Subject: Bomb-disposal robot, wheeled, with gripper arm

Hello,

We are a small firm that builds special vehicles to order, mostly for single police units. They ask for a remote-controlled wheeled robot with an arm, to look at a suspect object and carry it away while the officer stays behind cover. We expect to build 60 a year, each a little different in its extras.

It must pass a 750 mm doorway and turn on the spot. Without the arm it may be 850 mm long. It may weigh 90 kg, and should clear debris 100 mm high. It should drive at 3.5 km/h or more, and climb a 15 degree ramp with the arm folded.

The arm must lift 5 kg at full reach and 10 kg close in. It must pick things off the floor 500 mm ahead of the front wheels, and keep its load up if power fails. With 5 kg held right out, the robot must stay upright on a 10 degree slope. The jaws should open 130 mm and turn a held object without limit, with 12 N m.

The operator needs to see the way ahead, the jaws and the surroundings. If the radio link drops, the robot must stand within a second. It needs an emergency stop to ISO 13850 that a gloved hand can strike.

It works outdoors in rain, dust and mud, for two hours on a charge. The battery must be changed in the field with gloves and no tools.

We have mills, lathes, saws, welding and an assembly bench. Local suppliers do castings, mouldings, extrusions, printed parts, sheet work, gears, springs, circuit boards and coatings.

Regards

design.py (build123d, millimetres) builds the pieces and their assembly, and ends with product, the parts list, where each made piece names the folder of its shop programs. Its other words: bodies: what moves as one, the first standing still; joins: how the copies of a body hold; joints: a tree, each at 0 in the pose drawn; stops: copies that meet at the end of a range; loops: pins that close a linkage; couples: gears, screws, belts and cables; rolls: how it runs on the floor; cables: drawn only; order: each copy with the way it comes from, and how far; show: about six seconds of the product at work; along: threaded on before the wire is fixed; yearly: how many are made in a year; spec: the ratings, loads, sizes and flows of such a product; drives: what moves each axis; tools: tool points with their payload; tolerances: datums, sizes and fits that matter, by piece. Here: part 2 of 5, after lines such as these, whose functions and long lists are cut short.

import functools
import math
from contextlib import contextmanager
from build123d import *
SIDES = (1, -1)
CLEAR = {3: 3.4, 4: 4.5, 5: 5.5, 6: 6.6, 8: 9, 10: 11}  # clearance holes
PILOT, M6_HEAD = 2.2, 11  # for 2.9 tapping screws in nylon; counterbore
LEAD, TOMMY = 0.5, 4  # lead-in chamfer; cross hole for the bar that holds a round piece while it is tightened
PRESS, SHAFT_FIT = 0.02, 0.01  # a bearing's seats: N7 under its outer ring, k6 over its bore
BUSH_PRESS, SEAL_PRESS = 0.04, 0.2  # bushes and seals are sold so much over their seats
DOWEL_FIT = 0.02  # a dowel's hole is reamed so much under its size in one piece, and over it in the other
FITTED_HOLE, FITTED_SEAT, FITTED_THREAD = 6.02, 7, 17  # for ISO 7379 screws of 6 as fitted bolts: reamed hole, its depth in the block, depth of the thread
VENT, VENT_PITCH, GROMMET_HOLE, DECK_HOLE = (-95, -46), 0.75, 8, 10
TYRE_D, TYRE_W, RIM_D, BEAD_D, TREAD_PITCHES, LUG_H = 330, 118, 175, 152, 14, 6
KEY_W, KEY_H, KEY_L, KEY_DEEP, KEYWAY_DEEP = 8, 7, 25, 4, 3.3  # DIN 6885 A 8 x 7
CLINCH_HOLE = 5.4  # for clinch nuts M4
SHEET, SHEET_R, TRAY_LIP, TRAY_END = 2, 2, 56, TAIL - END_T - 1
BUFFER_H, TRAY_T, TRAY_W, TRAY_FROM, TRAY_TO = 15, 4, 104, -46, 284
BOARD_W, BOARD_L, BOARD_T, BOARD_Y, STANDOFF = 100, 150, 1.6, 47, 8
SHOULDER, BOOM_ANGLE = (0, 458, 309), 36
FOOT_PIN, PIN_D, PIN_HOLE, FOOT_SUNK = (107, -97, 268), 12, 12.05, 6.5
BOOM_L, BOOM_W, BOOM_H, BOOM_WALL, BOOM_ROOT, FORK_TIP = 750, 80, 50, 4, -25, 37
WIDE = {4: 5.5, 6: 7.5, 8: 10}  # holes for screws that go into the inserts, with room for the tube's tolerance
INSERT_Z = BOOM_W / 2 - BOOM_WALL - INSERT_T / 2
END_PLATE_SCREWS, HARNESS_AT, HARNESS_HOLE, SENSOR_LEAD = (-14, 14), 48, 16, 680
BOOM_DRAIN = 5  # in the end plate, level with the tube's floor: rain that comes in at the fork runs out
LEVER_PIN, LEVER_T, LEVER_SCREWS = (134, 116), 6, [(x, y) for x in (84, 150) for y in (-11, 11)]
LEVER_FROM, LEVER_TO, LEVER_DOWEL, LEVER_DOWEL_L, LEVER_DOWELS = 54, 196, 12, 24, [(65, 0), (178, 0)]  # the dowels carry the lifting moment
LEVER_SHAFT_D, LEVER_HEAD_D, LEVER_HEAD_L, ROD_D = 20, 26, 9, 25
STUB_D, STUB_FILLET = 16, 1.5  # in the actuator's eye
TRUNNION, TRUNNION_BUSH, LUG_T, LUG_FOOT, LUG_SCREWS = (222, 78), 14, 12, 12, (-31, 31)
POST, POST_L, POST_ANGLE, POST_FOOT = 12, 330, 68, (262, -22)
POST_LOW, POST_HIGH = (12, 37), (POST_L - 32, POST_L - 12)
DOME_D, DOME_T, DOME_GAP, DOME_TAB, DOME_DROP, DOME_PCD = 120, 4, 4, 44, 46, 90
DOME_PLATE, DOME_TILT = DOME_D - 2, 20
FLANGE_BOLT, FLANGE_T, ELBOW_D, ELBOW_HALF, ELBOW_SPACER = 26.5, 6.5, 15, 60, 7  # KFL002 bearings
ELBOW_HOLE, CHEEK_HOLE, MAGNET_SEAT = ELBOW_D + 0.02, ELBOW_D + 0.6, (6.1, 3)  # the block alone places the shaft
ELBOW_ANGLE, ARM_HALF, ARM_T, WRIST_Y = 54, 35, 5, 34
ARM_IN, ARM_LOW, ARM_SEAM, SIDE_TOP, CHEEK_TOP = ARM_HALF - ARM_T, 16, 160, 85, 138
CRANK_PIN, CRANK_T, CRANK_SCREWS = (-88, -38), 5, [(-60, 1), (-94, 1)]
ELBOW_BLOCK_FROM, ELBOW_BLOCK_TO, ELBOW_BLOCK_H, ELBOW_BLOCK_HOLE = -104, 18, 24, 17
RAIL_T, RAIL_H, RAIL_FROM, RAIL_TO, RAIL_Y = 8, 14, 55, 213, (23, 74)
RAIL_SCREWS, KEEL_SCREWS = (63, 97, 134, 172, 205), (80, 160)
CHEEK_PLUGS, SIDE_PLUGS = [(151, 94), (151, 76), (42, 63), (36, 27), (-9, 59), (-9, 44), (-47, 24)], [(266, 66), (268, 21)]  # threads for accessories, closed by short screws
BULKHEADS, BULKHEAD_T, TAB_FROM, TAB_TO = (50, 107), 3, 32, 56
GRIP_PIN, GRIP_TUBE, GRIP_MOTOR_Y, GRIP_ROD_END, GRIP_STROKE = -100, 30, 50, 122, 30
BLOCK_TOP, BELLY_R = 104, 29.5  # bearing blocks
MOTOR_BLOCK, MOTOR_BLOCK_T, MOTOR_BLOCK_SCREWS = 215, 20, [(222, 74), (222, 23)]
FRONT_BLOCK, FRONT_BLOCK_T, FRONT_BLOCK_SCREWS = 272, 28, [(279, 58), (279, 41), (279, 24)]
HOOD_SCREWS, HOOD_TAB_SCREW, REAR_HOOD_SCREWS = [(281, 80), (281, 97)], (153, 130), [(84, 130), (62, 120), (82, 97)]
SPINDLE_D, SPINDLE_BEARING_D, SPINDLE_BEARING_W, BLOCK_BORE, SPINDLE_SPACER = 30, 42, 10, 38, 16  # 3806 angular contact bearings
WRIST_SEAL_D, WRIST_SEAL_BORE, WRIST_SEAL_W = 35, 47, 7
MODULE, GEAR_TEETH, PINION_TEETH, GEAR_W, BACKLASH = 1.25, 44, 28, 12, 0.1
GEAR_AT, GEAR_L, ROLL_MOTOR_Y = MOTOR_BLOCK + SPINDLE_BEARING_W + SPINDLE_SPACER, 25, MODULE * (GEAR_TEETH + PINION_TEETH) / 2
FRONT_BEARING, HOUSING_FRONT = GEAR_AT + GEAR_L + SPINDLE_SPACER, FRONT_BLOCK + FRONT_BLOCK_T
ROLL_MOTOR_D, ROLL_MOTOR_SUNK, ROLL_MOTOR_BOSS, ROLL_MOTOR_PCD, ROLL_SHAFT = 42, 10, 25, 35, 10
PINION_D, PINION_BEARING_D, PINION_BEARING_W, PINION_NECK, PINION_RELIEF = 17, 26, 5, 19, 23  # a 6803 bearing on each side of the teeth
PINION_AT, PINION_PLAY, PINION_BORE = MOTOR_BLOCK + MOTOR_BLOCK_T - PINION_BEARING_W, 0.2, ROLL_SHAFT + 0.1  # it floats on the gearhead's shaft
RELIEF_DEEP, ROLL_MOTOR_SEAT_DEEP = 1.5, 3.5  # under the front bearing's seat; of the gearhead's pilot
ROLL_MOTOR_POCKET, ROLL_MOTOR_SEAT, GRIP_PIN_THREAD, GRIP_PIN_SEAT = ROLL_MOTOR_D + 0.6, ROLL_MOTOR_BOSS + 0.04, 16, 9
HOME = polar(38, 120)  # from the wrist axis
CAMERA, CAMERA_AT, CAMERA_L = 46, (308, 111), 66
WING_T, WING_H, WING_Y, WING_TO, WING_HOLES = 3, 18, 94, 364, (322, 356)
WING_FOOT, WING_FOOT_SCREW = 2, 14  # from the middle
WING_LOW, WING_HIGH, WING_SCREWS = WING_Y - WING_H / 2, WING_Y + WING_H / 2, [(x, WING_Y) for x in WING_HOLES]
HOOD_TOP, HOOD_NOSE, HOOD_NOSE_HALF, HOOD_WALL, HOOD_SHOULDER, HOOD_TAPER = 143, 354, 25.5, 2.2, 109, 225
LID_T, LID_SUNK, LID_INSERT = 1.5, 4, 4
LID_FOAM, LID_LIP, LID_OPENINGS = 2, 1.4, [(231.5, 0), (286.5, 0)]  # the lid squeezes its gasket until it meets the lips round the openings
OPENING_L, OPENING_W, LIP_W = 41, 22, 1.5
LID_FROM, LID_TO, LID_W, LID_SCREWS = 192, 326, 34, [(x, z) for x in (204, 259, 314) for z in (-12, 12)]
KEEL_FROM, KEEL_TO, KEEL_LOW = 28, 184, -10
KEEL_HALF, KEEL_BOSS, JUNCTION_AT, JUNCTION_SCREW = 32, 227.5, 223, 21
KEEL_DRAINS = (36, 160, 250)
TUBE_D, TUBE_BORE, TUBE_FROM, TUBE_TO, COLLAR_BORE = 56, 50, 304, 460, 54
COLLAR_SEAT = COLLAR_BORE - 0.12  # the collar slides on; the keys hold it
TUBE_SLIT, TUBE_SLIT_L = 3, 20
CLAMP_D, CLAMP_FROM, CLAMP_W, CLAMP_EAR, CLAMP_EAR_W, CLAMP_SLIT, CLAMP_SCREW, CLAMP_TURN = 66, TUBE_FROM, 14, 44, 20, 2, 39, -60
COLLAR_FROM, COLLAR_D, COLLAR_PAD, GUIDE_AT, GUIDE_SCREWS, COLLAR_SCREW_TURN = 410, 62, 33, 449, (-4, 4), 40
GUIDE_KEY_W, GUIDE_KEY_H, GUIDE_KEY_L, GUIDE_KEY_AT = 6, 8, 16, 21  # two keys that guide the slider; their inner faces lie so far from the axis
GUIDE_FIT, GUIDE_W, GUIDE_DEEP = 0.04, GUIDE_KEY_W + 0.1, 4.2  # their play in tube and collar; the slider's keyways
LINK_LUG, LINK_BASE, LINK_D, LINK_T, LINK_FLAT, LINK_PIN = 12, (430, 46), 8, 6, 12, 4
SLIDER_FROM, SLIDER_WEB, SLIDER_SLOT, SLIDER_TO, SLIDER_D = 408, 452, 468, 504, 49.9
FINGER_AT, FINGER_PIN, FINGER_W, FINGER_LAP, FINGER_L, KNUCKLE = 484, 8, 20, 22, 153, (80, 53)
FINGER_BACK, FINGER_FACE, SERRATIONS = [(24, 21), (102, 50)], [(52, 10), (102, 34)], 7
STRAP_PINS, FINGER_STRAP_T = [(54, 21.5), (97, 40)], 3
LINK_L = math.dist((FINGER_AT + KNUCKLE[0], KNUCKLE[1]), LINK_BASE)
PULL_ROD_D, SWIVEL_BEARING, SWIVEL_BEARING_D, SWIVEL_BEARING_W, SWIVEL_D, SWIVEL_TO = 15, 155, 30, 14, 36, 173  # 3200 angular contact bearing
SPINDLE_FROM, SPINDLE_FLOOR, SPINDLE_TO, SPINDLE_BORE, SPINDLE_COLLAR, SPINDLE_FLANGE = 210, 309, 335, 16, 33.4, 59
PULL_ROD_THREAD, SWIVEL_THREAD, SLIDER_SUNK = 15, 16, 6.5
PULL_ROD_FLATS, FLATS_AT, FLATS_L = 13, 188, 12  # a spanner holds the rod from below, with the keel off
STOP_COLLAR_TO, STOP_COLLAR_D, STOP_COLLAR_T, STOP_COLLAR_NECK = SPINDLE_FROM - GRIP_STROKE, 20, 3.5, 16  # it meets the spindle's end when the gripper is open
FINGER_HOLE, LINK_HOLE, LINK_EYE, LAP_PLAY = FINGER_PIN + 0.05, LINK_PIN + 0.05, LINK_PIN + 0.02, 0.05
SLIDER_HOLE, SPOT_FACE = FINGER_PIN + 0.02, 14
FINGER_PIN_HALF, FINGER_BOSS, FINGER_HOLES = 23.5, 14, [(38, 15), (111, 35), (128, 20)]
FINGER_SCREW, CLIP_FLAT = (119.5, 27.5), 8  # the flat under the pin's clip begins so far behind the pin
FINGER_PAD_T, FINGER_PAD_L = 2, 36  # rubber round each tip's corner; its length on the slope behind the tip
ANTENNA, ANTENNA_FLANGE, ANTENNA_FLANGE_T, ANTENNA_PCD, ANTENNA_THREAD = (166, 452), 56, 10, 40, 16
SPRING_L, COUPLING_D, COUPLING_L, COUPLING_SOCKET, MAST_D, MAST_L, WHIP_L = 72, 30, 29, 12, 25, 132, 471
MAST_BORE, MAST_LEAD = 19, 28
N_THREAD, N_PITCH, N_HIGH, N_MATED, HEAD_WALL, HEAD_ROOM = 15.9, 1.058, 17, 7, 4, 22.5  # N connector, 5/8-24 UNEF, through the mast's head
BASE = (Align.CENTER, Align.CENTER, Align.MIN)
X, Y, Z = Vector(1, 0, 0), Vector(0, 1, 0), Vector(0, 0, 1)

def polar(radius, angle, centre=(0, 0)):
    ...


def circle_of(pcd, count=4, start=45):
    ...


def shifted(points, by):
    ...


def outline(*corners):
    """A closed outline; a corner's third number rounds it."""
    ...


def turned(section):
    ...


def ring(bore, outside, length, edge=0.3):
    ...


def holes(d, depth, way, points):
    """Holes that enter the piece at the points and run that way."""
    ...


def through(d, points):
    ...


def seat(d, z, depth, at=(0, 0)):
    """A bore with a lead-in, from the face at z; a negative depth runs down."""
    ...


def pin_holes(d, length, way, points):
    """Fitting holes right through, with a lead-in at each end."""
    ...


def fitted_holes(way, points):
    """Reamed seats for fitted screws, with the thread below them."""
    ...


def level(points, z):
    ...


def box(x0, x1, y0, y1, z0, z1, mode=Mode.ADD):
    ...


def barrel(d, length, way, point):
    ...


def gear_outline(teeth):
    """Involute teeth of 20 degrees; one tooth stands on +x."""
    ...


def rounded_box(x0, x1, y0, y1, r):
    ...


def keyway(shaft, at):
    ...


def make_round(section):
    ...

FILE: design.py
def make_boom_end_plate():
    with BuildPart() as plate:
        with BuildSketch():
            RectangleRounded(BOOM_W, BOOM_H, 2)
        extrude(amount=SHEET)
        through(WIDE[4], [(s * INSERT_Z, y) for s in SIDES for y in END_PLATE_SCREWS])
        through(BOOM_DRAIN, [(0, BOOM_WALL - BOOM_H / 2 + BOOM_DRAIN / 2)])
    return plate.part


def make_shoulder_lever():
    x, y = LEVER_PIN
    with BuildPart() as lever:
        extrude(outline((LEVER_FROM, -22, 10), (LEVER_TO, -22, 10), (LEVER_TO, 14, 10), (166, 32, 20), (x + 16, y + 18, 16), (x - 23, y + 18, 16), (70, 32, 30), (LEVER_FROM, 12, 10)), LEVER_T, Z)
        through(26, [(125, 68)])
        pin_holes(LEVER_SHAFT_D, LEVER_T, Z, level([LEVER_PIN], 0))
        through(LEVER_DOWEL - DOWEL_FIT, LEVER_DOWELS)
        through(CLEAR[8], LEVER_SCREWS)
    return lever.part


LEVER_OUT, EYE_IN, EYE_OUT = BOOM_W / 2 + LEVER_T, FOOT_PIN[0] - ROD_D / 2, FOOT_PIN[0] + ROD_D / 2 + 0.2
LEVER_SHAFT = [(0, -LEVER_OUT - LEVER_HEAD_L), (LEVER_HEAD_D / 2, -LEVER_OUT - LEVER_HEAD_L, LEAD), (LEVER_HEAD_D / 2, -LEVER_OUT), (LEVER_SHAFT_D / 2 - 0.03, -LEVER_OUT),
               (LEVER_SHAFT_D / 2 - 0.03, EYE_IN - STUB_FILLET, 0.4), (STUB_D / 2 - 0.01, EYE_IN - STUB_FILLET, -STUB_FILLET), (STUB_D / 2 - 0.01, EYE_OUT, 0.8), (5, EYE_OUT), (5, EYE_OUT + 15, 1), (0, EYE_OUT + 15)]
LEVER_SLEEVE = ring(LEVER_SHAFT_D + 0.1, 23, EYE_IN - LEVER_OUT - 0.7)  # leaves room for the coats on boom and levers


def make_lever_shaft():
    with BuildPart() as shaft:
        revolve(turned(LEVER_SHAFT), Axis.Z)
        holes(TOMMY, LEVER_HEAD_D, X, [(-LEVER_HEAD_D / 2, 0, -LEVER_OUT - LEVER_HEAD_L / 2)])
    return shaft.part


def make_lever_sleeve():
    return make_round(LEVER_SLEEVE)


def make_trunnion_lug():
    high, half = TRUNNION[1] - BOOM_H / 2, 40
    with BuildPart() as lug:
        extrude(outline((-half, 0), (half, 0), (half, LUG_FOOT), (23, LUG_FOOT, 2), (13, high + 14, 12), (-13, high + 14, 12), (-23, LUG_FOOT, 2), (-half, LUG_FOOT)), LUG_T, Z)
        through(TRUNNION_BUSH, [(0, high)])
        holes(CLEAR[6], LUG_FOOT, Y, [(x, 0, LUG_T / 2) for x in LUG_SCREWS])
    return lug.part


def make_camera_post():
    with BuildPart() as post:
        box(0, POST_L, -POST / 2, POST / 2, -POST / 2, POST / 2)
        through(CLEAR[4], [(x, 0) for x in POST_LOW + POST_HIGH])
    return post.part


DOME_FLANGE, POST_LEAN = DOME_D / 2 + DOME_GAP, 180 - BOOM_ANGLE - POST_ANGLE  # the post's angle from level, toward the rear
DOME_POST_TOP, DOME_HOLES = (-5, -2), circle_of(DOME_PCD, 3, 60)
DOME_SCREWS = [polar(at - POST_L, POST_LEAN, DOME_POST_TOP) for at in POST_HIGH]


def make_dome_bracket():
    """It lies on the drum's top, z = 0, and its flange hangs down at +x."""
    t = DOME_T
    with BuildPart() as bracket:
        Cylinder(DOME_PLATE / 2, t, align=BASE)
        flange = outline((0, 0), (DOME_FLANGE, 0, t), (DOME_FLANGE, t - DOME_DROP), (DOME_FLANGE + t, t - DOME_DROP), (DOME_FLANGE + t, t, 2 * t), (0, t))
        extrude(Plane.XZ * flange, DOME_TAB / 2, both=True)
        through(CLEAR[4], DOME_HOLES)
        holes(4, t, X, [(DOME_FLANGE, y, z) for y, z in DOME_SCREWS])
    return bracket.part


ELBOW_FLAT = (6, ELBOW_D / 2 - 1)  # half its length, and its height over the axis
ELBOW_SHAFT = [(0, -ELBOW_HALF), (ELBOW_D / 2, -ELBOW_HALF, 1), (ELBOW_D / 2, ELBOW_HALF, 1), (MAGNET_SEAT[0] / 2, ELBOW_HALF),
               (MAGNET_SEAT[0] / 2, ELBOW_HALF - MAGNET_SEAT[1]), (0, ELBOW_HALF - MAGNET_SEAT[1])]
ELBOW_RING = ring(ELBOW_D + 0.1, 21, ELBOW_SPACER)


def make_elbow_shaft():
    with BuildPart() as shaft:
        revolve(turned(ELBOW_SHAFT), Axis.Z)
        box(ELBOW_FLAT[1], ELBOW_D, -ELBOW_D, ELBOW_D, -ELBOW_FLAT[0], ELBOW_FLAT[0], Mode.SUBTRACT)
    return shaft.part


def make_elbow_spacer():
    return make_round(ELBOW_RING)


# ---------------------------------------------------------------- forearm

CHEEK_RAIL_SCREWS, SIDE_RAIL_SCREWS = ([(x, y) for x in RAIL_SCREWS if (x < ARM_SEAM) == rear for y in RAIL_Y] for rear in (True, False))


def make_elbow_cheek():
    with BuildPart() as cheek:
        extrude(outline((ARM_SEAM, ARM_LOW), (ARM_SEAM, CHEEK_TOP), (78, CHEEK_TOP, 10), (50, 123, 3), (51, 111, 8), (37, 76, 4), (-66, 55, 20), (-111, 59, 6), (-111, -12, 6),
                        (-55, -14, 20), (-8, -22, 20), (22, -19, 16), (24, ARM_LOW, 2.5)), ARM_T, Z)
        through(CHEEK_HOLE, [(0, 0)])
        through(FITTED_HOLE, CRANK_SCREWS)
        through(3, CHEEK_PLUGS)
        through(GRIP_PIN_SEAT, [(GRIP_PIN, WRIST_Y)])
        through(CLEAR[4], CHEEK_RAIL_SCREWS)
        through(CLEAR[3], REAR_HOOD_SCREWS + [HOOD_TAB_SCREW])
        for x in BULKHEADS:
            box(x - BULKHEAD_T / 2 - 0.3, x + BULKHEAD_T / 2 + 0.3, TAB_FROM - 0.2, TAB_TO + 0.2, 0, ARM_T, Mode.SUBTRACT)
    return cheek.part


SIDE_FRONT = [(288, ARM_LOW), (288, 66), (272, 72), (268, SIDE_TOP)]


def make_forearm_side():
    with BuildPart() as side:
        extrude(outline((ARM_SEAM + 0.6, ARM_LOW), *[(*p, 4) for p in SIDE_FRONT], (ARM_SEAM + 0.6, SIDE_TOP)), ARM_T, Z)
        through(CLEAR[4], SIDE_RAIL_SCREWS + MOTOR_BLOCK_SCREWS + FRONT_BLOCK_SCREWS)
        through(3, SIDE_PLUGS)
    return side.part


def make_forearm_rail():
    with BuildPart() as rail:
        box(RAIL_FROM, RAIL_TO, -RAIL_H / 2, RAIL_H / 2, -RAIL_T / 2, RAIL_T / 2)
        through(4, [(x, 0) for x in RAIL_SCREWS])
        holes(4, RAIL_H, Y, [(x, -RAIL_H / 2, 0) for x in KEEL_SCREWS])
    return rail.part


def make_elbow_block():
    with BuildPart() as block:
        box(ELBOW_BLOCK_FROM, ELBOW_BLOCK_TO, -ELBOW_BLOCK_H / 2, ELBOW_BLOCK_H / 2, -ARM_IN, ARM_IN)
        pin_holes(ELBOW_HOLE, 2 * ARM_IN, Z, [(0, 0, -ARM_IN)])
        through(ELBOW_BLOCK_HOLE, [(-23, 0), (-43, 0), (-77, 0)])
        for s in SIDES:
            fitted_holes(-Z * s, level(CRANK_SCREWS, s * ARM_IN))
        holes(6, ELBOW_BLOCK_TO, -X, [(ELBOW_BLOCK_TO, 0, 0)])
    return block.part


def make_crank_plate():
    with BuildPart() as crank:
        extrude(outline((-49, 18, 3), (-102, 15, 3), (-104, -52, 10), (-82, -53, 10), (-46, 1, 6)), CRANK_T, Z)
        pin_holes(PIN_HOLE, CRANK_T, Z, level([CRANK_PIN], 0))
        through(FITTED_HOLE, CRANK_SCREWS)
    return crank.part


CRANK_SPACER = ring(PIN_D + 0.2, 18, ARM_HALF - ROD_D / 2 - 0.2)


def make_crank_spacer():
    return make_round(CRANK_SPACER)


def make_bulkhead():
    """Across the forearm, about the wrist axis; its tabs stand in the cheeks."""
    body, low, tab = 21, ARM_LOW - WRIST_Y - 2, (TAB_FROM - WRIST_Y, TAB_TO - WRIST_Y)
    right = [(body, low, 8), (body, tab[0]), (ARM_HALF - 0.5, tab[0]), (ARM_HALF - 0.5, tab[1])]
    with BuildPart() as bulkhead:
        extrude(outline(*right, *[(-c[0], *c[1:]) for c in right[::-1]]), BULKHEAD_T, Z)
        through(GRIP_TUBE + 0.4, [(0, 0)])
    return bulkhead.part


def block_outline():
    """Across the forearm, about the wrist axis."""
    with BuildSketch() as sketch:
        with Locations((0, ARM_LOW - WRIST_Y)):
            Rectangle(2 * ARM_IN, BLOCK_TOP - ARM_LOW, align=(Align.CENTER, Align.MIN))
        Circle(BELLY_R)
        corners = sketch.vertices().filter_by(lambda v: v.Y < 0 and abs(v.X) < ARM_IN - 1)
        fillet(corners, 6.5)
        chamfer(sketch.vertices().group_by(Axis.Y)[-1], 2)
    return sketch.sketch


def make_motor_block():
    with BuildPart() as block:
        extrude(block_outline(), MOTOR_BLOCK_T, Z)
        through(BLOCK_BORE, [(0, 0)])
        through(PINION_RELIEF, [(0, ROLL_MOTOR_Y)])
        seat(SPINDLE_BEARING_D - PRESS, 0, SPINDLE_BEARING_W)
        seat(PINION_BEARING_D - PRESS, MOTOR_BLOCK_T, -PINION_BEARING_W, (0, ROLL_MOTOR_Y))
        holes(ROLL_MOTOR_SEAT, ROLL_MOTOR_SUNK + ROLL_MOTOR_SEAT_DEEP, Z, [(0, ROLL_MOTOR_Y, 0)])
        holes(ROLL_MOTOR_POCKET, ROLL_MOTOR_SUNK, Z, [(0, ROLL_MOTOR_Y, 0)])
        through(CLEAR[4], shifted(circle_of(ROLL_MOTOR_PCD), (0, ROLL_MOTOR_Y)))
        for s in SIDES:
            for depth, (x, y) in zip((12, 8.5), MOTOR_BLOCK_SCREWS):
                holes(4, depth, -X * s, [(s * ARM_IN, y - WRIST_Y, x - MOTOR_BLOCK)])
        holes(3, 9, -Y, [(s * JUNCTION_SCREW, BLOCK_TOP - WRIST_Y, JUNCTION_AT - MOTOR_BLOCK) for s in SIDES])
        holes(3, 7.5, Y, [(0, -BELLY_R, KEEL_BOSS - MOTOR_BLOCK)])
    return block.part


def make_front_block():
    with BuildPart() as block:
        extrude(block_outline(), FRONT_BLOCK_T, Z)
        through(BLOCK_BORE, [(0, 0)])
        holes(SPINDLE_BEARING_D - PRESS, HOUSING_FRONT - FRONT_BEARING, -Z, [(0, 0, FRONT_BLOCK_T)])
        seat(WRIST_SEAL_BORE, FRONT_BLOCK_T, -WRIST_SEAL_W)
        seat(PINION_BEARING_D - PRESS, 0, PINION_BEARING_W, (0, ROLL_MOTOR_Y))
        holes(PINION_RELIEF, PINION_BEARING_W + RELIEF_DEEP, Z, [(0, ROLL_MOTOR_Y, 0)])
        through(8, [HOME])  # M8 x 1 for the home sensor
        holes(4, 11, -Z, [(s * WING_FOOT_SCREW, WING_Y - WRIST_Y, FRONT_BLOCK_T) for s in SIDES])
        for s in SIDES:
            holes(4, 9.5, -X * s, [(s * ARM_IN, y - WRIST_Y, x - FRONT_BLOCK) for x, y in FRONT_BLOCK_SCREWS])
            holes(3, 9, -X * s, [(s * ARM_IN, y - WRIST_Y, x - FRONT_BLOCK) for x, y in HOOD_SCREWS])
    return block.part


def make_camera_bracket():
    """An angle on each side of the camera; it is the same either way up."""
    inside, t = CAMERA / 2, WING_T
    plan = outline((HOUSING_FRONT, WING_FOOT), (HOUSING_FRONT, inside + t, 2 * t), (WING_TO, inside + t), (WING_TO, inside), (HOUSING_FRONT + t, inside, t), (HOUSING_FRONT + t, WING_FOOT))
    with BuildPart() as bracket:
        extrude(Plane.XZ * plan, WING_H / 2, both=True)
        through(CLEAR[3], [(x, 0) for x in WING_HOLES])
        holes(CLEAR[4], t, X, [(HOUSING_FRONT, 0, WING_FOOT_SCREW)])
    return bracket.part


def arch(x, half, low, top, r):
    """A section across the forearm at x, with its upper corners rounded."""
    return Plane((x, 0, 0), x_dir=-Z, z_dir=X) * outline((-half, low), (half, low), (half, top, r), (-half, top, r))


def make_front_hood():
    """In the forearm's coordinates: a tapering crown on shoulders that hug the front block."""
    rear, front, w, low, gap = ARM_SEAM + 1, HOUSING_FRONT + 1.6, HOOD_WALL, WING_HIGH + 1, 0.5
    side = [(rear - 1, 0), (SIDE_FRONT[0][0] + gap, 0), *[(x + gap, y + gap) for x, y in SIDE_FRONT[1:]], (rear - 1, SIDE_TOP + gap)]
    crown = [arch(HOOD_TAPER, ARM_HALF, low, HOOD_TOP, 11), arch(HOOD_NOSE, HOOD_NOSE_HALF, low, HOOD_TOP, 6)]
    room = [arch(HOOD_TAPER, ARM_HALF - w, WING_LOW, HOOD_TOP - w, 11 - w), arch(HOOD_NOSE, HOOD_NOSE_HALF - w, WING_LOW, HOOD_TOP - w, 6 - w)]
    floor, pad, (tab_x, tab_y) = HOOD_TOP - LID_SUNK, HOOD_TOP - LID_SUNK - 4.5, HOOD_TAB_SCREW
    with BuildPart() as hood:
        loft(crown, ruled=True)
        extrude(crown[0], HOOD_TAPER - rear, -X)
        extrude(arch(rear, ARM_HALF, ARM_LOW, HOOD_SHOULDER, 5), front - rear, X)
        loft(room, ruled=True, mode=Mode.SUBTRACT)
        extrude(room[0], HOOD_TAPER - rear, -X, mode=Mode.SUBTRACT)
        extrude(arch(rear, ARM_HALF - w, 0, HOOD_SHOULDER - w, 5 - w), FRONT_BLOCK - 2 - rear, X, mode=Mode.SUBTRACT)
        box(FRONT_BLOCK - 2, front, 0, BLOCK_TOP + 0.3, -ARM_IN - 0.1, ARM_IN + 0.1, Mode.SUBTRACT)
        extrude(outline(*side), ARM_HALF, both=True, mode=Mode.SUBTRACT)
        box(LID_FROM - 2, LID_TO + 2, pad, HOOD_TOP - 1, -LID_W / 2 - 2, LID_W / 2 + 2)
        extrude(Plane.XZ.offset(-floor) * lid_outline(0.4), LID_SUNK, Y, mode=Mode.SUBTRACT)
        extrude(Plane.XZ.offset(-floor) * lid_openings(LIP_W), LID_LIP, Y)
        extrude(Plane.XZ.offset(-pad) * lid_openings(0), HOOD_TOP - pad, Y, mode=Mode.SUBTRACT)
        holes(LID_INSERT, floor - pad, -Y, [(x, floor, z) for x, z in LID_SCREWS])
        extrude(arch(ARM_SEAM - 8, 26, HOOD_TOP - 2 * w - 0.3, HOOD_TOP - w - 0.3, 2), 14, X)  # a tongue under the seam leads rain off to the sides
        box(rear, rear + 5, HOOD_TOP - 2 * w, HOOD_TOP - 1, -24, 24)
        for s in SIDES:
            box(tab_x - 6, rear + 12, tab_y - 7, tab_y + 5, s * (ARM_IN - 8), s * (ARM_IN - 0.1))
            box(rear, rear + 12, tab_y - 7, tab_y + 5, s * (ARM_IN - 1), s * (ARM_HALF - 1.5))
        through(PILOT, [HOOD_TAB_SCREW])
        through(CLEAR[3], HOOD_SCREWS)
    return hood.part


def lid_outline(play=0):
    return rounded_box(LID_FROM - play, LID_TO + play, -LID_W / 2 - play, LID_W / 2 + play, 3)


def lid_openings(by):
    """The two service openings under the lid, grown by so much all round."""
    with BuildSketch() as openings, Locations(*LID_OPENINGS):
        RectangleRounded(OPENING_L + 2 * by, OPENING_W + 2 * by, 3 + by)
    return openings.sketch


def make_hood_lid():
    with BuildPart() as lid:
        extrude(lid_outline(), LID_T, Z)
        through(CLEAR[3], LID_SCREWS)
    return lid.part


def make_lid_gasket():
    with BuildPart() as gasket:
        extrude(lid_outline(), LID_FOAM, Z)
        extrude(lid_openings(LIP_W + 0.2), LID_FOAM, Z, mode=Mode.SUBTRACT)
        through(CLEAR[3], LID_SCREWS)
    return gasket.part


REAR_HOOD = [(ARM_SEAM, HOOD_TOP, 6), (84, HOOD_TOP, 7), (72, 141, 8), (58, 136, 11), (-15, 108, 24), (-52, 108, 24)]  # along, top, corner radius
REAR_HOOD_EDGE = [(-15, 109), (-50, 57), (46, 57), (46, 82), (144, 82), (144, 136), (ARM_SEAM + 1, 136)]
SCOOP = [(ARM_SEAM - 2, 13, 147), (120, 15, 149), (88, 15, 148), (62, 13, 140), (40, 9, 129)]  # along, half width, top


def make_rear_hood():
    """In the forearm's coordinates; it lies between the cheeks, over both motors."""
    half, w = ARM_IN - 0.1, HOOD_WALL
    outer = [arch(x, half, 50, top, r) for x, top, r in REAR_HOOD]
    room = [arch(x, half - w, 40, top - w, r - w) for x, top, r in REAR_HOOD]
    scoop = [arch(x, wide, top - 12, top, 6) for x, wide, top in SCOOP]
    with BuildPart() as hood:
        loft(outer, ruled=True)
        loft(scoop, ruled=True)
        loft(room, ruled=True, mode=Mode.SUBTRACT)
        extrude(outline(*REAR_HOOD_EDGE, (ARM_SEAM + 1, 30), (-60, 30), (-60, 109)), ARM_HALF, both=True, mode=Mode.SUBTRACT)
        extrude(arch(ARM_SEAM - 1, 10, HOOD_TOP + 0.4, SCOOP[0][2] - 1.2, 2), 16, -X, mode=Mode.SUBTRACT)
        for s in SIDES:
            box(88, ARM_SEAM - 8, HOOD_TOP - 1, HOOD_TOP + 1, s * 19.5, s * 22, Mode.SUBTRACT)
            for x, y in REAR_HOOD_SCREWS:
                barrel(8, 7, Z * s, (x, y, s * (half - 8)))
        through(PILOT, REAR_HOOD_SCREWS)
    return hood.part


KEEL_BOLTS = [(x, s * (ARM_IN - RAIL_T / 2)) for x in KEEL_SCREWS for s in SIDES]
KEEL_SEAT = ARM_LOW - 5


def make_keel():
    """In the forearm's coordinates: a tub under the rails, with a tongue that closes the belly under the gears."""
    w, toe = HOOD_WALL, KEEL_TO - 18
    across = Plane((KEEL_TO - 16, WRIST_Y, 0), x_dir=-Z, z_dir=X)
    belly, hollow = (across * offset(block_outline(), by, kind=Kind.ARC) for by in (w + 0.1, 0.1))
    with BuildPart() as keel:
        extrude(belly, FRONT_BLOCK - 0.3 - across.origin.X, X)
        box(0, FRONT_BLOCK, ARM_LOW - 0.1, BLOCK_TOP + 10, -ARM_HALF, ARM_HALF, Mode.SUBTRACT)
        box(0, FRONT_BLOCK, 0, ARM_LOW, -ARM_IN, ARM_IN, Mode.INTERSECT)
        barrel(9, 4, Y, (KEEL_BOSS, WRIST_Y - BELLY_R - 4.5, 0))
        extrude(outline((KEEL_FROM, ARM_LOW), (KEEL_FROM, KEEL_LOW, 4), (toe, KEEL_LOW, 4), (KEEL_TO + 4, ARM_LOW)), KEEL_HALF, both=True)
        box(KEEL_FROM, KEEL_TO + 4, ARM_LOW - 3, ARM_LOW, -ARM_HALF, ARM_HALF)
        extrude(outline((KEEL_FROM + w, ARM_LOW), (KEEL_FROM + w, KEEL_LOW + w, 2), (toe - 1, KEEL_LOW + w, 2), (KEEL_TO + 1, ARM_LOW)), KEEL_HALF - w, both=True, mode=Mode.SUBTRACT)
        extrude(hollow, FRONT_BLOCK - across.origin.X, X, mode=Mode.SUBTRACT)
        box(KEEL_FROM, KEEL_FROM + 16, KEEL_LOW, ARM_LOW, 12, KEEL_HALF - w, Mode.SUBTRACT)  # way for the harness
        for x, z in KEEL_BOLTS:
            barrel(11, ARM_LOW - KEEL_LOW - 1, Y, (x, KEEL_LOW + 1, z))
        holes(8, KEEL_SEAT - KEEL_LOW, Y, [(x, KEEL_LOW, z) for x, z in KEEL_BOLTS])
        holes(CLEAR[4], ARM_LOW - KEEL_LOW, Y, [(x, KEEL_LOW, z) for x, z in KEEL_BOLTS])
        holes(CLEAR[3], 10, Y, [(KEEL_BOSS, -2, 0)])
        holes(4, ARM_LOW - KEEL_LOW, Y, [(x, KEEL_LOW, 0) for x in KEEL_DRAINS])
    return keel.part


GRIP_PIN_END = ARM_HALF - 0.3
GRIP_PIN_HALF = [(PIN_D / 2 - 0.01, ARM_IN, 0.3), (GRIP_PIN_SEAT / 2 - 0.02, ARM_IN), (GRIP_PIN_SEAT / 2 - 0.02, GRIP_PIN_END, 0.3), (3, GRIP_PIN_END),
                 (3, GRIP_PIN_END - GRIP_PIN_THREAD), (0, GRIP_PIN_END - GRIP_PIN_THREAD)]
GRIP_ACTUATOR_PIN = GRIP_PIN_HALF + [(c[0], -c[1], *c[2:]) for c in GRIP_PIN_HALF[::-1]]


def make_grip_actuator_pin():
    """Its spigots stand in the cheeks and take the thrust."""
    return make_round(GRIP_ACTUATOR_PIN)


# ---------------------------------------------------------------- wrist and gripper: z runs along the forearm from the elbow, y up

def spindle_section():
    r, bore, groove, bearing, flange = (SPINDLE_D + SHAFT_FIT) / 2, SPINDLE_BORE / 2, 14.3, FRONT_BEARING + SPINDLE_BEARING_W, HOUSING_FRONT + 1  # DIN 471 30 x 1.5
    return [(bore, SPINDLE_FROM, LEAD), (r, SPINDLE_FROM, 0.8), (r, MOTOR_BLOCK - 1.6), (groove, MOTOR_BLOCK - 1.6), (groove, MOTOR_BLOCK), (r, MOTOR_BLOCK), (r, bearing),
            (SPINDLE_COLLAR / 2, bearing), (WRIST_SEAL_D / 2, bearing + 1.4), (WRIST_SEAL_D / 2, flange), (SPINDLE_FLANGE / 2, flange, LEAD), (SPINDLE_FLANGE / 2, TUBE_FROM, 0.3),
            (TUBE_BORE / 2 - 0.02, TUBE_FROM), (TUBE_BORE / 2 - 0.02, SPINDLE_TO, 1), (20, SPINDLE_TO, LEAD), (20, SPINDLE_FLOOR), (bore, SPINDLE_FLOOR)]


def make_wrist_spindle():
    slot = keyway(SPINDLE_D, GEAR_AT + GEAR_L / 2)
    with BuildPart() as spindle:
        revolve(turned(spindle_section()), Axis.Z)
        extrude(slot, KEY_H, X, mode=Mode.SUBTRACT)
    return spindle.part


SPINDLE_RING = ring(SPINDLE_D + 0.1, 34, SPINDLE_SPACER)

def make_spindle_spacer():
    return make_round(SPINDLE_RING)


def gear_blank(teeth, bore, hub, length):
    tip = MODULE * (teeth / 2 + 1)
    return [(bore / 2, 0, LEAD), (tip, 0), (tip, GEAR_W), (hub / 2, GEAR_W), (hub / 2, length, LEAD), (bore / 2, length, LEAD)]


def pinion_blank():
    """A hollow shaft with a journal at each end; z = 0 is its rear end."""
    bore, journal, neck, tip, w = PINION_BORE / 2, (PINION_D + SHAFT_FIT) / 2, PINION_NECK / 2, MODULE * (PINION_TEETH / 2 + 1), PINION_BEARING_W
    teeth, front = PINION_TEETH_AT, FRONT_BLOCK - PINION_PLAY - PINION_AT
    return [(bore, 0, LEAD), (journal, 0, LEAD), (journal, w), (neck, w), (neck, teeth), (tip, teeth), (tip, teeth + GEAR_W), (neck, teeth + GEAR_W), (neck, front), (journal, front),
            (journal, front + w, LEAD), (bore, front + w, LEAD)]


PINION_TEETH_AT, PINION_KEY, PINION_KEY_TOP = GEAR_AT - PINION_AT, 3, 6.4  # DIN 6885 A 3 x 3
ROLL_GEAR, ROLL_PINION = gear_blank(GEAR_TEETH, SPINDLE_D + 0.03, 44, GEAR_L), pinion_blank()


def make_gear(blank, teeth, key, key_top):
    length = max(p[1] for p in blank)
    with BuildPart() as gear:
        revolve(turned(blank), Axis.Z)
        extrude(gear_outline(teeth), length, Z, mode=Mode.INTERSECT)
        box(0, key_top, -key / 2, key / 2, 0, length, Mode.SUBTRACT)
    return gear.part


def make_roll_gear():
    return make_gear(ROLL_GEAR, GEAR_TEETH, KEY_W, SPINDLE_D / 2 + KEYWAY_DEEP)


def make_roll_pinion():
    """Its own two bearings take the tooth force; the gearhead's key gives it torque only."""
    return make_gear(ROLL_PINION, PINION_TEETH, PINION_KEY, PINION_KEY_TOP)


def clamp_outline():
    with BuildSketch() as plan:
        Circle(CLAMP_D / 2)
        Rectangle(CLAMP_EAR, CLAMP_EAR_W, align=(Align.MIN, Align.CENTER))
        fillet(plan.vertices().filter_by(lambda v: 0 < v.X and abs(v.Y) > 1), 2.6)
    return plan.sketch


def make_wrist_clamp():
    with BuildPart() as clamp:
        extrude(clamp_outline(), CLAMP_W, Z)
        through(TUBE_D, [(0, 0)])
        box(0, CLAMP_EAR, -CLAMP_SLIT / 2, CLAMP_SLIT / 2, 0, CLAMP_W, Mode.SUBTRACT)
        holes(5, CLAMP_EAR_W, Y, [(CLAMP_SCREW, 0, CLAMP_W / 2)])
        holes(CLEAR[5], CLAMP_EAR_W, -Y, [(CLAMP_SCREW, 0, CLAMP_W / 2)])
    return clamp.part


WRIST_TUBE = [(TUBE_BORE / 2, TUBE_FROM, LEAD), (TUBE_D / 2, TUBE_FROM, 0.3), (TUBE_D / 2, COLLAR_FROM), (COLLAR_SEAT / 2, COLLAR_FROM), (COLLAR_SEAT / 2, TUBE_TO, LEAD), (TUBE_BORE / 2, TUBE_TO, LEAD)]


def make_wrist_tube():
    """Its slit end is squeezed onto the spindle by the clamp."""
    with BuildPart() as tube:
        revolve(turned(WRIST_TUBE), Axis.Z)
        with BuildSketch(Plane.XZ):
            with Locations((0, GUIDE_AT)):
                SlotOverall(GUIDE_KEY_L + GUIDE_FIT, GUIDE_KEY_W + GUIDE_FIT, rotation=90)
            with Locations((0, TUBE_FROM)):
                SlotOverall(2 * TUBE_SLIT_L, TUBE_SLIT, rotation=90)
        extrude(amount=TUBE_D, both=True, mode=Mode.SUBTRACT)
        holes(CLEAR[4], TUBE_D, COLLAR_SCREW_WAY, [(0, 0, GUIDE_AT)])  # the collar's screw ends in it, and doesn't press the wall onto the slider
    return tube.part


LUG_TOP, GUIDE_KEY_TO, COLLAR_SCREW_WAY = LINK_BASE[1] + 6, GUIDE_KEY_AT + GUIDE_KEY_H, Vector(polar(1, COLLAR_SCREW_TURN))
COLLAR_LUG = [(COLLAR_FROM, COLLAR_PAD), (LINK_BASE[0] - 4, LUG_TOP, 6), (LINK_BASE[0] + 6, LUG_TOP, 5), (LINK_BASE[0] + 8, COLLAR_PAD, 4.5), (TUBE_TO, COLLAR_PAD)]


def collar_outline():
    with BuildSketch() as sketch:
        Circle(COLLAR_D / 2)
        Rectangle(LINK_LUG, 2 * LUG_TOP)
        fillet(sketch.vertices().filter_by(lambda v: 10 < abs(v.Y) < COLLAR_PAD), 5.5)
    return sketch.sketch


def collar_side():
    return outline(*COLLAR_LUG, *[(c[0], -c[1], *c[2:]) for c in COLLAR_LUG[::-1]])


def make_lug_collar():
    with BuildPart() as collar:
        extrude(Pos(0, 0, COLLAR_FROM) * collar_outline(), TUBE_TO - COLLAR_FROM, Z)
        extrude(Plane.ZY * collar_side(), COLLAR_D, both=True, mode=Mode.INTERSECT)
        seat(COLLAR_BORE, COLLAR_FROM, TUBE_TO - COLLAR_FROM)
        with Locations((0, 0, COLLAR_FROM)):
            Box(GUIDE_KEY_W + GUIDE_FIT, 2 * GUIDE_KEY_TO, TUBE_TO - COLLAR_FROM, align=BASE, mode=Mode.SUBTRACT)
        for s in SIDES:
            holes(LINK_HOLE, LINK_LUG, X, [(-LINK_LUG / 2, s * LINK_BASE[1], LINK_BASE[0])])
            holes(CLEAR[3], LUG_TOP, Y * s, [(0, 0, GUIDE_AT + z) for z in GUIDE_SCREWS])
        holes(4, COLLAR_D, COLLAR_SCREW_WAY, [(0, 0, GUIDE_AT)])
    return collar.part


def make_guide_key():
    """It stands in the tube's slot and the collar's keyway, and carries the roll torque to the slider; z = 0 is its inner face."""
    with BuildPart() as key:
        with BuildSketch():
            SlotOverall(GUIDE_KEY_L, GUIDE_KEY_W)
        extrude(amount=GUIDE_KEY_H)
        through(3, [(x, 0) for x in GUIDE_SCREWS])
    return key.part


SLIDER = [(18, SLIDER_FROM, LEAD), (SLIDER_D / 2, SLIDER_FROM, 1), (SLIDER_D / 2, SLIDER_TO, 1), (0, SLIDER_TO), (0, SLIDER_SLOT), (M6_HEAD / 2, SLIDER_SLOT), (M6_HEAD / 2, SLIDER_SLOT - SLIDER_SUNK),
          (CLEAR[6] / 2, SLIDER_SLOT - SLIDER_SUNK), (CLEAR[6] / 2, SLIDER_WEB), (18, SLIDER_WEB)]
GUIDE_SLOT, FINGER_ROOM = (SLIDER_FROM, GUIDE_AT + (GUIDE_KEY_L - GUIDE_KEY_W) / 2 + 2), FINGER_W + 0.3


def make_slider():
    """It carries both fingers; its two keyways are open at the rear, and their ends never meet the keys."""
    with BuildPart() as slider:
        revolve(turned(SLIDER), Axis.Z)
        box(-FINGER_ROOM / 2, FINGER_ROOM / 2, -SLIDER_D, SLIDER_D, SLIDER_SLOT, SLIDER_TO, Mode.SUBTRACT)
        holes(SLIDER_HOLE, SLIDER_D, X, [(-SLIDER_D / 2, 0, FINGER_AT)])
        holes(SPOT_FACE, 5, X, [(FINGER_PIN_HALF, 0, FINGER_AT)])
        box(-FINGER_PIN_HALF, -SLIDER_D, -SLIDER_D, SLIDER_D, FINGER_AT - CLIP_FLAT, SLIDER_TO, Mode.SUBTRACT)
        for s in SIDES:
            with BuildSketch(Plane((0, s * (SLIDER_D / 2 - GUIDE_DEEP), sum(GUIDE_SLOT) / 2), x_dir=Z, z_dir=Y * s)):
                SlotCenterToCenter(GUIDE_SLOT[1] - GUIDE_SLOT[0], GUIDE_W)
            extrude(amount=GUIDE_DEEP, mode=Mode.SUBTRACT)
    return slider.part


FINGER_TIP, SCALLOP_R, SCALLOP_DEEP = [(FINGER_L, 10, 2), (FINGER_L, 0, 1), (FINGER_L - 11, 0, 3)], 3.2, 1


def scallops():
    """Centres of the grooves across the gripping face."""
    start, end = [Vector(p) for p in FINGER_FACE]
    out = (end - start).normalized().rotate(Axis.Z, -90)
    return [start + (end - start) * ((k + 1) / (SERRATIONS + 1)) + out * (SCALLOP_R - SCALLOP_DEEP) for k in range(SERRATIONS)]


def finger_outline(lug):
    """x runs from the finger's pin to its tip."""
    (x, y), b = KNUCKLE, FINGER_BOSS
    with BuildSketch() as sketch:
        add(outline(polar(b, 105), (*FINGER_BACK[0], 20), (*FINGER_BACK[1], 10), *FINGER_TIP, (*FINGER_FACE[1], 5), (*FINGER_FACE[0], 8), (FINGER_LAP + 12, 0.5, 8), (FINGER_LAP - 4, 0.5, 4.5), polar(b, -45)))
        Circle(b)
        if lug:
            add(outline((x - 11, y - 18), (x + 11, y - 12), (x + 5, y + 6, 5), (x - 5, y + 6, 5)))
            fillet([sketch.vertices().sort_by_distance(root)[0] for root in ((x - 10, y - 15), (x + 10, y - 8))], 4.5)
    return sketch.sketch


def pad_layer(depth, end=FINGER_L):
    """A line along the slope and the tip's flat, so deep under the gripping face."""
    corner = Vector(FINGER_TIP[2][:2])
    slope = (Vector(FINGER_FACE[1]) - corner).normalized()
    start = corner + slope * FINGER_PAD_L + slope.rotate(Axis.Z, -90) * depth
    return [(start.X, start.Y), (corner.X + depth * math.tan(math.radians(slope.get_angle(-X)) / 2), depth), (end, depth)]


def make_finger():
    """Both fingers are alike: halved at the pin, they lap like scissors."""
    with BuildPart() as finger:
        extrude(finger_outline(False), FINGER_W / 2, both=True)
        extrude(finger_outline(True), LINK_LUG / 2, both=True)
        extrude(outline(*pad_layer(-1, FINGER_L + 1), *pad_layer(FINGER_PAD_T, FINGER_L + 1)[::-1]), FINGER_W, both=True, mode=Mode.SUBTRACT)  # room for the pad
        holes(2 * FINGER_LAP, FINGER_W, Z, [(0, 0, -LAP_PLAY)])
        through(2 * SCALLOP_R, scallops())
        through(FINGER_HOLE, [(0, 0)])
        through(LINK_HOLE, [KNUCKLE])
        through(4, [*STRAP_PINS, *FINGER_HOLES, FINGER_SCREW])
    return finger.part


def make_finger_pad():
    """Rubber sheet, flush with the gripping face; thin wires sink into it."""
    start, corner, tip = pad_layer(0)
    with BuildPart() as pad:
        extrude(outline(start, (*corner, FINGER_TIP[2][2]), (*tip, FINGER_TIP[1][2]), *pad_layer(FINGER_PAD_T)[::-1]), FINGER_W / 2, both=True)
    return pad.part


STRAP_L = math.dist(*STRAP_PINS)


def make_finger_strap():
    with BuildPart() as strap:
        with BuildSketch():
            SlotCenterToCenter(STRAP_L, 12)
        extrude(amount=FINGER_STRAP_T)
        through(CLEAR[4], [(s * STRAP_L / 2, 0) for s in SIDES])
    return strap.part


GRIP_LINK = [(0, -LINK_L / 2 - 5), (LINK_D / 2, -LINK_L / 2 - 5, 1.5), (LINK_D / 2, LINK_L / 2 + 5, 1.5), (0, LINK_L / 2 + 5)]


def make_grip_link():
    with BuildPart() as link:
        revolve(turned(GRIP_LINK), Axis.Z)
        for s in SIDES:
            for end in SIDES:
                box(s * LINK_T / 2, s * LINK_D, -LINK_D, LINK_D, end * (LINK_L / 2 - LINK_FLAT), end * LINK_L, Mode.SUBTRACT)
            holes(LINK_EYE, LINK_D, X, [(-LINK_D / 2, 0, s * LINK_L / 2)])
    return link.part


def headed_pin(d, grip, head, groove, clip):
    """Its head seats on z = 0; the groove is for a DIN 6799 clip."""
    r, end = d / 2 - 0.02, grip + clip + 0.05
    return [(0, -d / 4 - 0.5), (head / 2, -d / 4 - 0.5, LEAD), (head / 2, 0), (r, 0), (r, grip), (groove / 2, grip), (groove / 2, end), (r, end), (r, end + d / 8 + 1, 0.3), (0, end + d / 8 + 1)]


LINK_SPAN = LINK_LUG + 2 * LINK_T + 0.2
LINK_PIN_SECTION, FINGER_PIN_SECTION = headed_pin(LINK_PIN, LINK_SPAN, 7, 3.2, 0.6), headed_pin(FINGER_PIN, 2 * FINGER_PIN_HALF, 12, 6, 0.7)


def make_link_pin():
    return make_round(LINK_PIN_SECTION)


def make_finger_pin():
    return make_round(FINGER_PIN_SECTION)


SWIVEL_FRONT = SWIVEL_BEARING + SWIVEL_BEARING_W
PULL_ROD = [(0, SWIVEL_BEARING - 13), (4, SWIVEL_BEARING - 13, 0.8), (4, SWIVEL_BEARING - 2), (3.1, SWIVEL_BEARING - 2), (3.1, SWIVEL_BEARING + 0.4), (5 + SHAFT_FIT / 2, SWIVEL_BEARING + 0.4, LEAD), (5 + SHAFT_FIT / 2, STOP_COLLAR_TO),
            (PULL_ROD_D / 2, STOP_COLLAR_TO), (PULL_ROD_D / 2, SLIDER_WEB, LEAD), (3, SLIDER_WEB), (3, SLIDER_WEB - PULL_ROD_THREAD), (0, SLIDER_WEB - PULL_ROD_THREAD)]
STOP_COLLAR = [(5.05, SWIVEL_FRONT, 0.3), (STOP_COLLAR_NECK / 2, SWIVEL_FRONT, 0.3), (STOP_COLLAR_NECK / 2, STOP_COLLAR_TO - STOP_COLLAR_T), (STOP_COLLAR_D / 2, STOP_COLLAR_TO - STOP_COLLAR_T, 0.3),
               (STOP_COLLAR_D / 2, STOP_COLLAR_TO, 0.3), (5.05, STOP_COLLAR_TO, 0.3)]
SWIVEL_SEAT = (SWIVEL_BEARING_D - PRESS) / 2
SWIVEL_HOUSING = [(5, GRIP_ROD_END), (11, GRIP_ROD_END), (SWIVEL_D / 2, GRIP_ROD_END + 7), (SWIVEL_D / 2, SWIVEL_TO, LEAD), (SWIVEL_SEAT, SWIVEL_TO, LEAD), (SWIVEL_SEAT, SWIVEL_FRONT + 1.3),
                  (15.7, SWIVEL_FRONT + 1.3), (15.7, SWIVEL_FRONT), (SWIVEL_SEAT, SWIVEL_FRONT), (SWIVEL_SEAT, SWIVEL_BEARING), (12.5, SWIVEL_BEARING), (12.5, GRIP_ROD_END + SWIVEL_THREAD), (5, GRIP_ROD_END + SWIVEL_THREAD)]  # DIN 472 30 x 1.2


def make_pull_rod():
    with BuildPart() as rod:
        revolve(turned(PULL_ROD), Axis.Z)
        for s in SIDES:
            box(s * PULL_ROD_FLATS / 2, s * PULL_ROD_D, -PULL_ROD_D, PULL_ROD_D, FLATS_AT - FLATS_L / 2, FLATS_AT + FLATS_L / 2, Mode.SUBTRACT)
    return rod.part


def make_stop_collar():
    """Clamped between the swivel bearing and the rod's shoulder, it leads the actuator's full thrust straight into the spindle."""
    return make_round(STOP_COLLAR)


def make_swivel_housing():
    return make_round(SWIVEL_HOUSING)


# ---------------------------------------------------------------- antenna

ANTENNA_FOOT = ring(ANTENNA_THREAD, ANTENNA_FLANGE, ANTENNA_FLANGE_T, 0.8)
MAST_COUPLING = [(ANTENNA_THREAD / 2, 0, 0.8), (COUPLING_D / 2, 0, 0.8), (COUPLING_D / 2, COUPLING_L, 0.8), (MAST_D / 2, COUPLING_L, LEAD), (MAST_D / 2, COUPLING_L - COUPLING_SOCKET), (ANTENNA_THREAD / 2, COUPLING_L - COUPLING_SOCKET)]
MAST_HEAD = [(N_THREAD / 2 + 0.1, 0, LEAD), *MAST_COUPLING[1:5], (HEAD_ROOM / 2, COUPLING_L - COUPLING_SOCKET), (HEAD_ROOM / 2, HEAD_WALL), (N_THREAD / 2 + 0.1, HEAD_WALL)]
MAST = ring(MAST_BORE, MAST_D - 0.06, MAST_L, LEAD)


def make_antenna_flange():
    with BuildPart() as flange:
        revolve(turned(ANTENNA_FOOT), Axis.Z)
        through(CLEAR[4], circle_of(ANTENNA_PCD))
    return flange.part


def make_mast_coupling():
    return make_round(MAST_COUPLING)


def make_mast_head():
    """Its top lies on z = 0; the whip's socket goes through it from inside."""
    return make_round(MAST_HEAD)


def make_mast():
    with BuildPart() as mast:
        revolve(turned(MAST), Axis.Z)
        holes(GROMMET_HOLE, MAST_D, X, [(0, 0, MAST_LEAD)])
    return mast.part


# ---------------------------------------------------------------- standard parts

CAP = {3: (5.5, 2.5), 4: (7, 3), 5: (8.5, 4), 6: (10, 5), 8: (13, 6)}  # head, key
BUTTON = {3: (5.7, 1.65, 2), 4: (7.6, 2.2, 2.5), 5: (9.5, 2.75, 3), 6: (10.5, 3.3, 4), 8: (14, 4.4, 5)}  # head, height, key
HEXAGON = {8: (13, 5.3), 10: (16, 6.4)}
LOCK_NUT = {4: (7, 3.2, 5), 5: (8, 4.7, 6.2), 6: (10, 5.2, 7), 8: (13, 6.8, 9.2), 10: (16, 8.4, 11.4)}
WASHER = {6: (6.4, 12, 1.6), 8: (8.4, 16, 1.6), 10: (10.5, 20, 2)}
END_WASHER, TENSIONER_WASHER = (10.5, 30, 2.5), (8.4, 24, 2)


def shank(d, length):
    return [(0, -length), (d / 2, -length, d / 10), (d / 2, 0)]


def make_keyed(section, key, z, depth):
    """A turned part with a hexagon socket."""
    socket = Pos(0, 0, z - depth) * RegularPolygon(key / 2, 6, major_radius=False)
    with BuildPart() as screw:
        revolve(turned(section), Axis.Z)
        extrude(socket, depth, Z, mode=Mode.SUBTRACT)
    return screw.part


def make_flatted(section, flats, z, length, bore=0):
    """A turned part with a hexagon on it."""
    prism = Pos(0, 0, z) * RegularPolygon(flats / 2, 6, major_radius=False)
    with BuildPart() as part:
        extrude(prism, length, Z)
        revolve(turned(section), Axis.Z)
        if bore:
            through(bore, [(0, 0)])
    return part.part


def make_cap_screw(d, length):
    head, key = CAP[d]
    return make_keyed([*shank(d, length), (head / 2, 0), (head / 2, d, d / 10), (0, d)], key, d, 0.55 * d)


def make_button_screw(d, length):
    head, high, key = BUTTON[d]
    return make_keyed([*shank(d, length), (head / 2, 0), (head / 2, 0.2 * high), (0.41 * head, 0.68 * high), (0.27 * head, high), (0, high)], key, high, 0.6 * high)


def make_hex_bolt(d, length):
    flats, high = HEXAGON[d]
    return make_flatted([*shank(d, length), (0, 0)], flats, 0, high)


def make_set_screw(d, length):
    return make_keyed([*shank(d, length), (0, 0)], d / 2, 0, d / 2)


def make_tapping_screw(length):
    with BuildPart() as screw:
        revolve(turned([(0, -length), (0.3, -length), (1.45, 2.3 - length), (1.45, 0), (2.75, 0), (2.75, 1.4), (1.8, 2.4), (0, 2.4)]), Axis.Z)
        box(-1.4, 1.4, -0.3, 0.3, 1.2, 3, Mode.SUBTRACT)
        box(-0.3, 0.3, -1.4, 1.4, 1.2, 3, Mode.SUBTRACT)
    return screw.part


def make_shoulder_screw(length):
    """ISO 7379, shoulder 12, thread M10."""
    return make_keyed([(0, -16), (5, -16, 1), (5, -3), (3.95, -3), (3.95, 0), (5.99, 0), (5.99, length), (9, length), (9, length + 8, 0.8), (0, length + 8)], 6, length + 8, 4.9)


def make_fitted_screw(length):
    """ISO 7379, shoulder 6, thread M5; the shoulder's end lies on z = 0."""
    neck, relief = [(2.5, -2.4), (1.93, -2.4), (1.93, 0)], [(3, length - 2), (2.82, length - 2), (2.82, length)]
    return make_keyed([(0, -9.5), (2.5, -9.5, 0.48), *neck, (3, 0, 0.18), *relief, (5, length), (5, length + 4.5, 0.4), (0, length + 4.5)], 3, length + 4.5, 2.4)


def make_thumb_screw():
    with BuildPart() as screw:
        revolve(turned([*shank(4, THUMB_SCREW_L), (8, 0, 0.4), (8, 3.5, 0.4), (0, 3.5)]), Axis.Z)
        with PolarLocations(8, 46):
            Box(0.6, 0.6, 3.5, rotation=(0, 0, 45), align=BASE, mode=Mode.SUBTRACT)
    return screw.part


def make_dowel(d, length):
    return make_round([(0, 0), (d / 2, 0, d / 10), (d / 2, length, d / 10), (0, length)])


def make_lock_nut(d):
    flats, hexagon_high, high = LOCK_NUT[d]
    return make_flatted([(0, 1), (flats / 2 - 0.1, 1), (flats / 2 - 0.1, high, d / 10), (0, high)], flats, 0, hexagon_high, d)


def make_washer(bore, outside, thick):
    return make_round([(bore / 2, 0), (outside / 2, 0), (outside / 2, thick), (bore / 2, thick)])


def make_e_clip(groove, outside, thick):
    with BuildPart() as clip:
        with BuildSketch():
            Circle(outside / 2)
            Circle(groove / 2, mode=Mode.SUBTRACT)
            Rectangle(outside, 0.85 * groove, align=(Align.MIN, Align.CENTER), mode=Mode.SUBTRACT)
        extrude(amount=thick)
    return clip.part


def make_circlip(groove, thick, width, lug, way):
    """DIN 471 on a shaft (way 1) or DIN 472 in a bore (way -1); the gap is at -y."""
    r = groove / 2
    with BuildPart() as clip:
        with BuildSketch():
            if way > 0:
                with Locations((0, 0.2 * width)):
                    Circle(r + 0.8 * width)
            else:
                Circle(r)
                with Locations((0, -0.2 * width)):
                    Circle(r - 0.8 * width, mode=Mode.SUBTRACT)
            with Locations(*[(s * lug, -r - way * lug / 2 + 0.4 * (way < 0) + 0.6) for s in SIDES]):
                Circle(lug / 2)
                Circle(lug / 5, mode=Mode.SUBTRACT)
            Circle(r, mode=Mode.SUBTRACT if way > 0 else Mode.INTERSECT)
            Rectangle(lug + 0.4, 2 * groove, align=(Align.CENTER, Align.MAX), mode=Mode.SUBTRACT)
        extrude(amount=thick)
    return clip.part


def make_outer_ring(race, outside, width):
    return make_round([(race / 2 + 0.05, 0), (outside / 2, 0, 0.3), (outside / 2, width, 0.3), (race / 2 + 0.05, width)])


def make_inner_ring(bore, race, width):
    return make_round([(bore / 2, 0), (race / 2, 0), (race / 2, width), (bore / 2, width)])


def raceway(race, width, play):
    r, deep = race / 2 + play, 1.2
    return [(r, 0), (r, width / 4 + play), (r - deep, width / 4 + play), (r - deep, 3 * width / 4 - play), (r, 3 * width / 4 - play), (r, width)]


def make_angular_outer_ring(race, outside, width):
    return make_round([(outside / 2, 0, 0.3), (outside / 2, width, 0.3), *raceway(race, width, 0.04)[::-1]])


def make_angular_inner_ring(bore, race, width):
    return make_round([(bore / 2, 0), *raceway(race, width, 0), (bore / 2, width)])


def make_lip_seal(d, outside, w):
    """Its air side lies on z = 0."""
    r, h = d / 2, (outside + SEAL_PRESS - d) / 2
    case = [(0.93, 0), (1, 0.1), (1, 0.9), (0.93, 1), (0.76, 1), (0.72, 0.95), (0.72, 0.28)]
    lips = [(0.3, 0.28), (0.25, 0.42), (0.36, 0.6), (0.36, 0.88), (0.23, 0.95), (0, 0.72), (0.2, 0.28), (0, 0.1), (0, 0.04), (0.22, 0)]
    return make_round([(r + a * h, b * w) for a, b in case] + [(r + a * w, b * w) for a, b in lips])


def make_parallel_key():
    with BuildPart() as key:
        with BuildSketch():
            SlotOverall(KEY_L, KEY_W)
        extrude(amount=KEY_H)
    return key.part


def make_flanged_bush(bore, outside, length, flange, thick):
    """The flange stands on z = 0, the sleeve runs down."""
    r = (outside + BUSH_PRESS) / 2
    return make_round([(bore / 2, thick - length, 0.3), (r, thick - length, 0.3), (r, 0), (flange / 2, 0), (flange / 2, thick), (bore / 2, thick, 0.3)])


def make_gland(d, flats, high, bore):
    cap = 0.555 * flats
    return make_flatted([(0, -8), (d / 2, -8), (d / 2, 5.5), (cap, 5.5), (cap, high - 6), (cap - 2.4, high), (0, high)], flats, 0, 3.5, bore)


def make_grommet(hole, wall, bore):
    r = hole / 2
    return make_round([(bore / 2, -wall - 2.5), (r - 0.5, -wall - 2.5), (r + 0.6, -wall), (r, -wall), (r, 0), (r + 2, 0), (r + 2, 2.5, 1.2), (bore / 2, 2.5)])


def make_stud(d, length):
    return make_round([(0, 0), (d / 2, 0), (d / 2, length, d / 10), (0, length)])


def make_clinch_nut():
    return make_round([(2, -0.9), (CLINCH_HOLE / 2, -0.9), (CLINCH_HOLE / 2, 0), (3.95, 0), (3.95, 2), (2, 2)])


def make_threaded_insert():
    return make_round([(1.5, -4), (LID_INSERT / 2, -4), (LID_INSERT / 2, 0), (1.5, 0)])


def make_magnet():
    """Magnetised across its diameter."""
    return make_round([(0, 0), (3, 0, 0.2), (3, 3, 0.2), (0, 3)])


def make_board_standoff():
    body = make_flatted([(0, -6), (1.5, -6), (1.5, 0), (0, 0)], 5.5, 0, STANDOFF)
    with BuildPart() as standoff:
        add(body)
        holes(3, 6, -Z, [(0, 0, STANDOFF)])
    return standoff.part


def make_sensor_standoff():
    return make_flatted([(0, 0), (4, 0), (4, SENSOR_STANDOFF), (0, SENSOR_STANDOFF)], 10, 0, SENSOR_STANDOFF, 6)


def make_rubber_buffer():
    return make_round([(2, 0), (7.5, 0), (7.5, 1.5), (7, 3), (7, BUFFER_H - 3), (7.5, BUFFER_H - 1.5), (7.5, BUFFER_H), (2, BUFFER_H), (2, BUFFER_H - 6), (0, BUFFER_H - 6), (0, 6), (2, 6)])


STUD_L, SENSOR_STANDOFF, SENSOR_T, INSERT_SCREW, THUMB_SCREW_L = 20, 16, 3, 15.6, 12

# ---------------------------------------------------------------- bought wheels and drive

CARCASS = [(BEAD_D / 2, 37), (BEAD_D / 2, 45), (RIM_D / 2 + 0.5, 45), (99, 57, 26), (139, TYRE_W / 2, 38), (TYRE_D / 2 - LUG_H, 13, 55)]  # radius, half width, rounding
TYRE_ROOM = [(RIM_D / 2, 38), (103, 50), (128, 50), (TYRE_D / 2 - 2 * LUG_H - 2, 14)]
TREAD = [(120, 54), (120, TYRE_W / 2), (137, 56.5), (150, 45), (159.5, 26), (TYRE_D / 2, 8), (TYRE_D / 2, 0), (155, 0), (154, 14), (132, 50)]
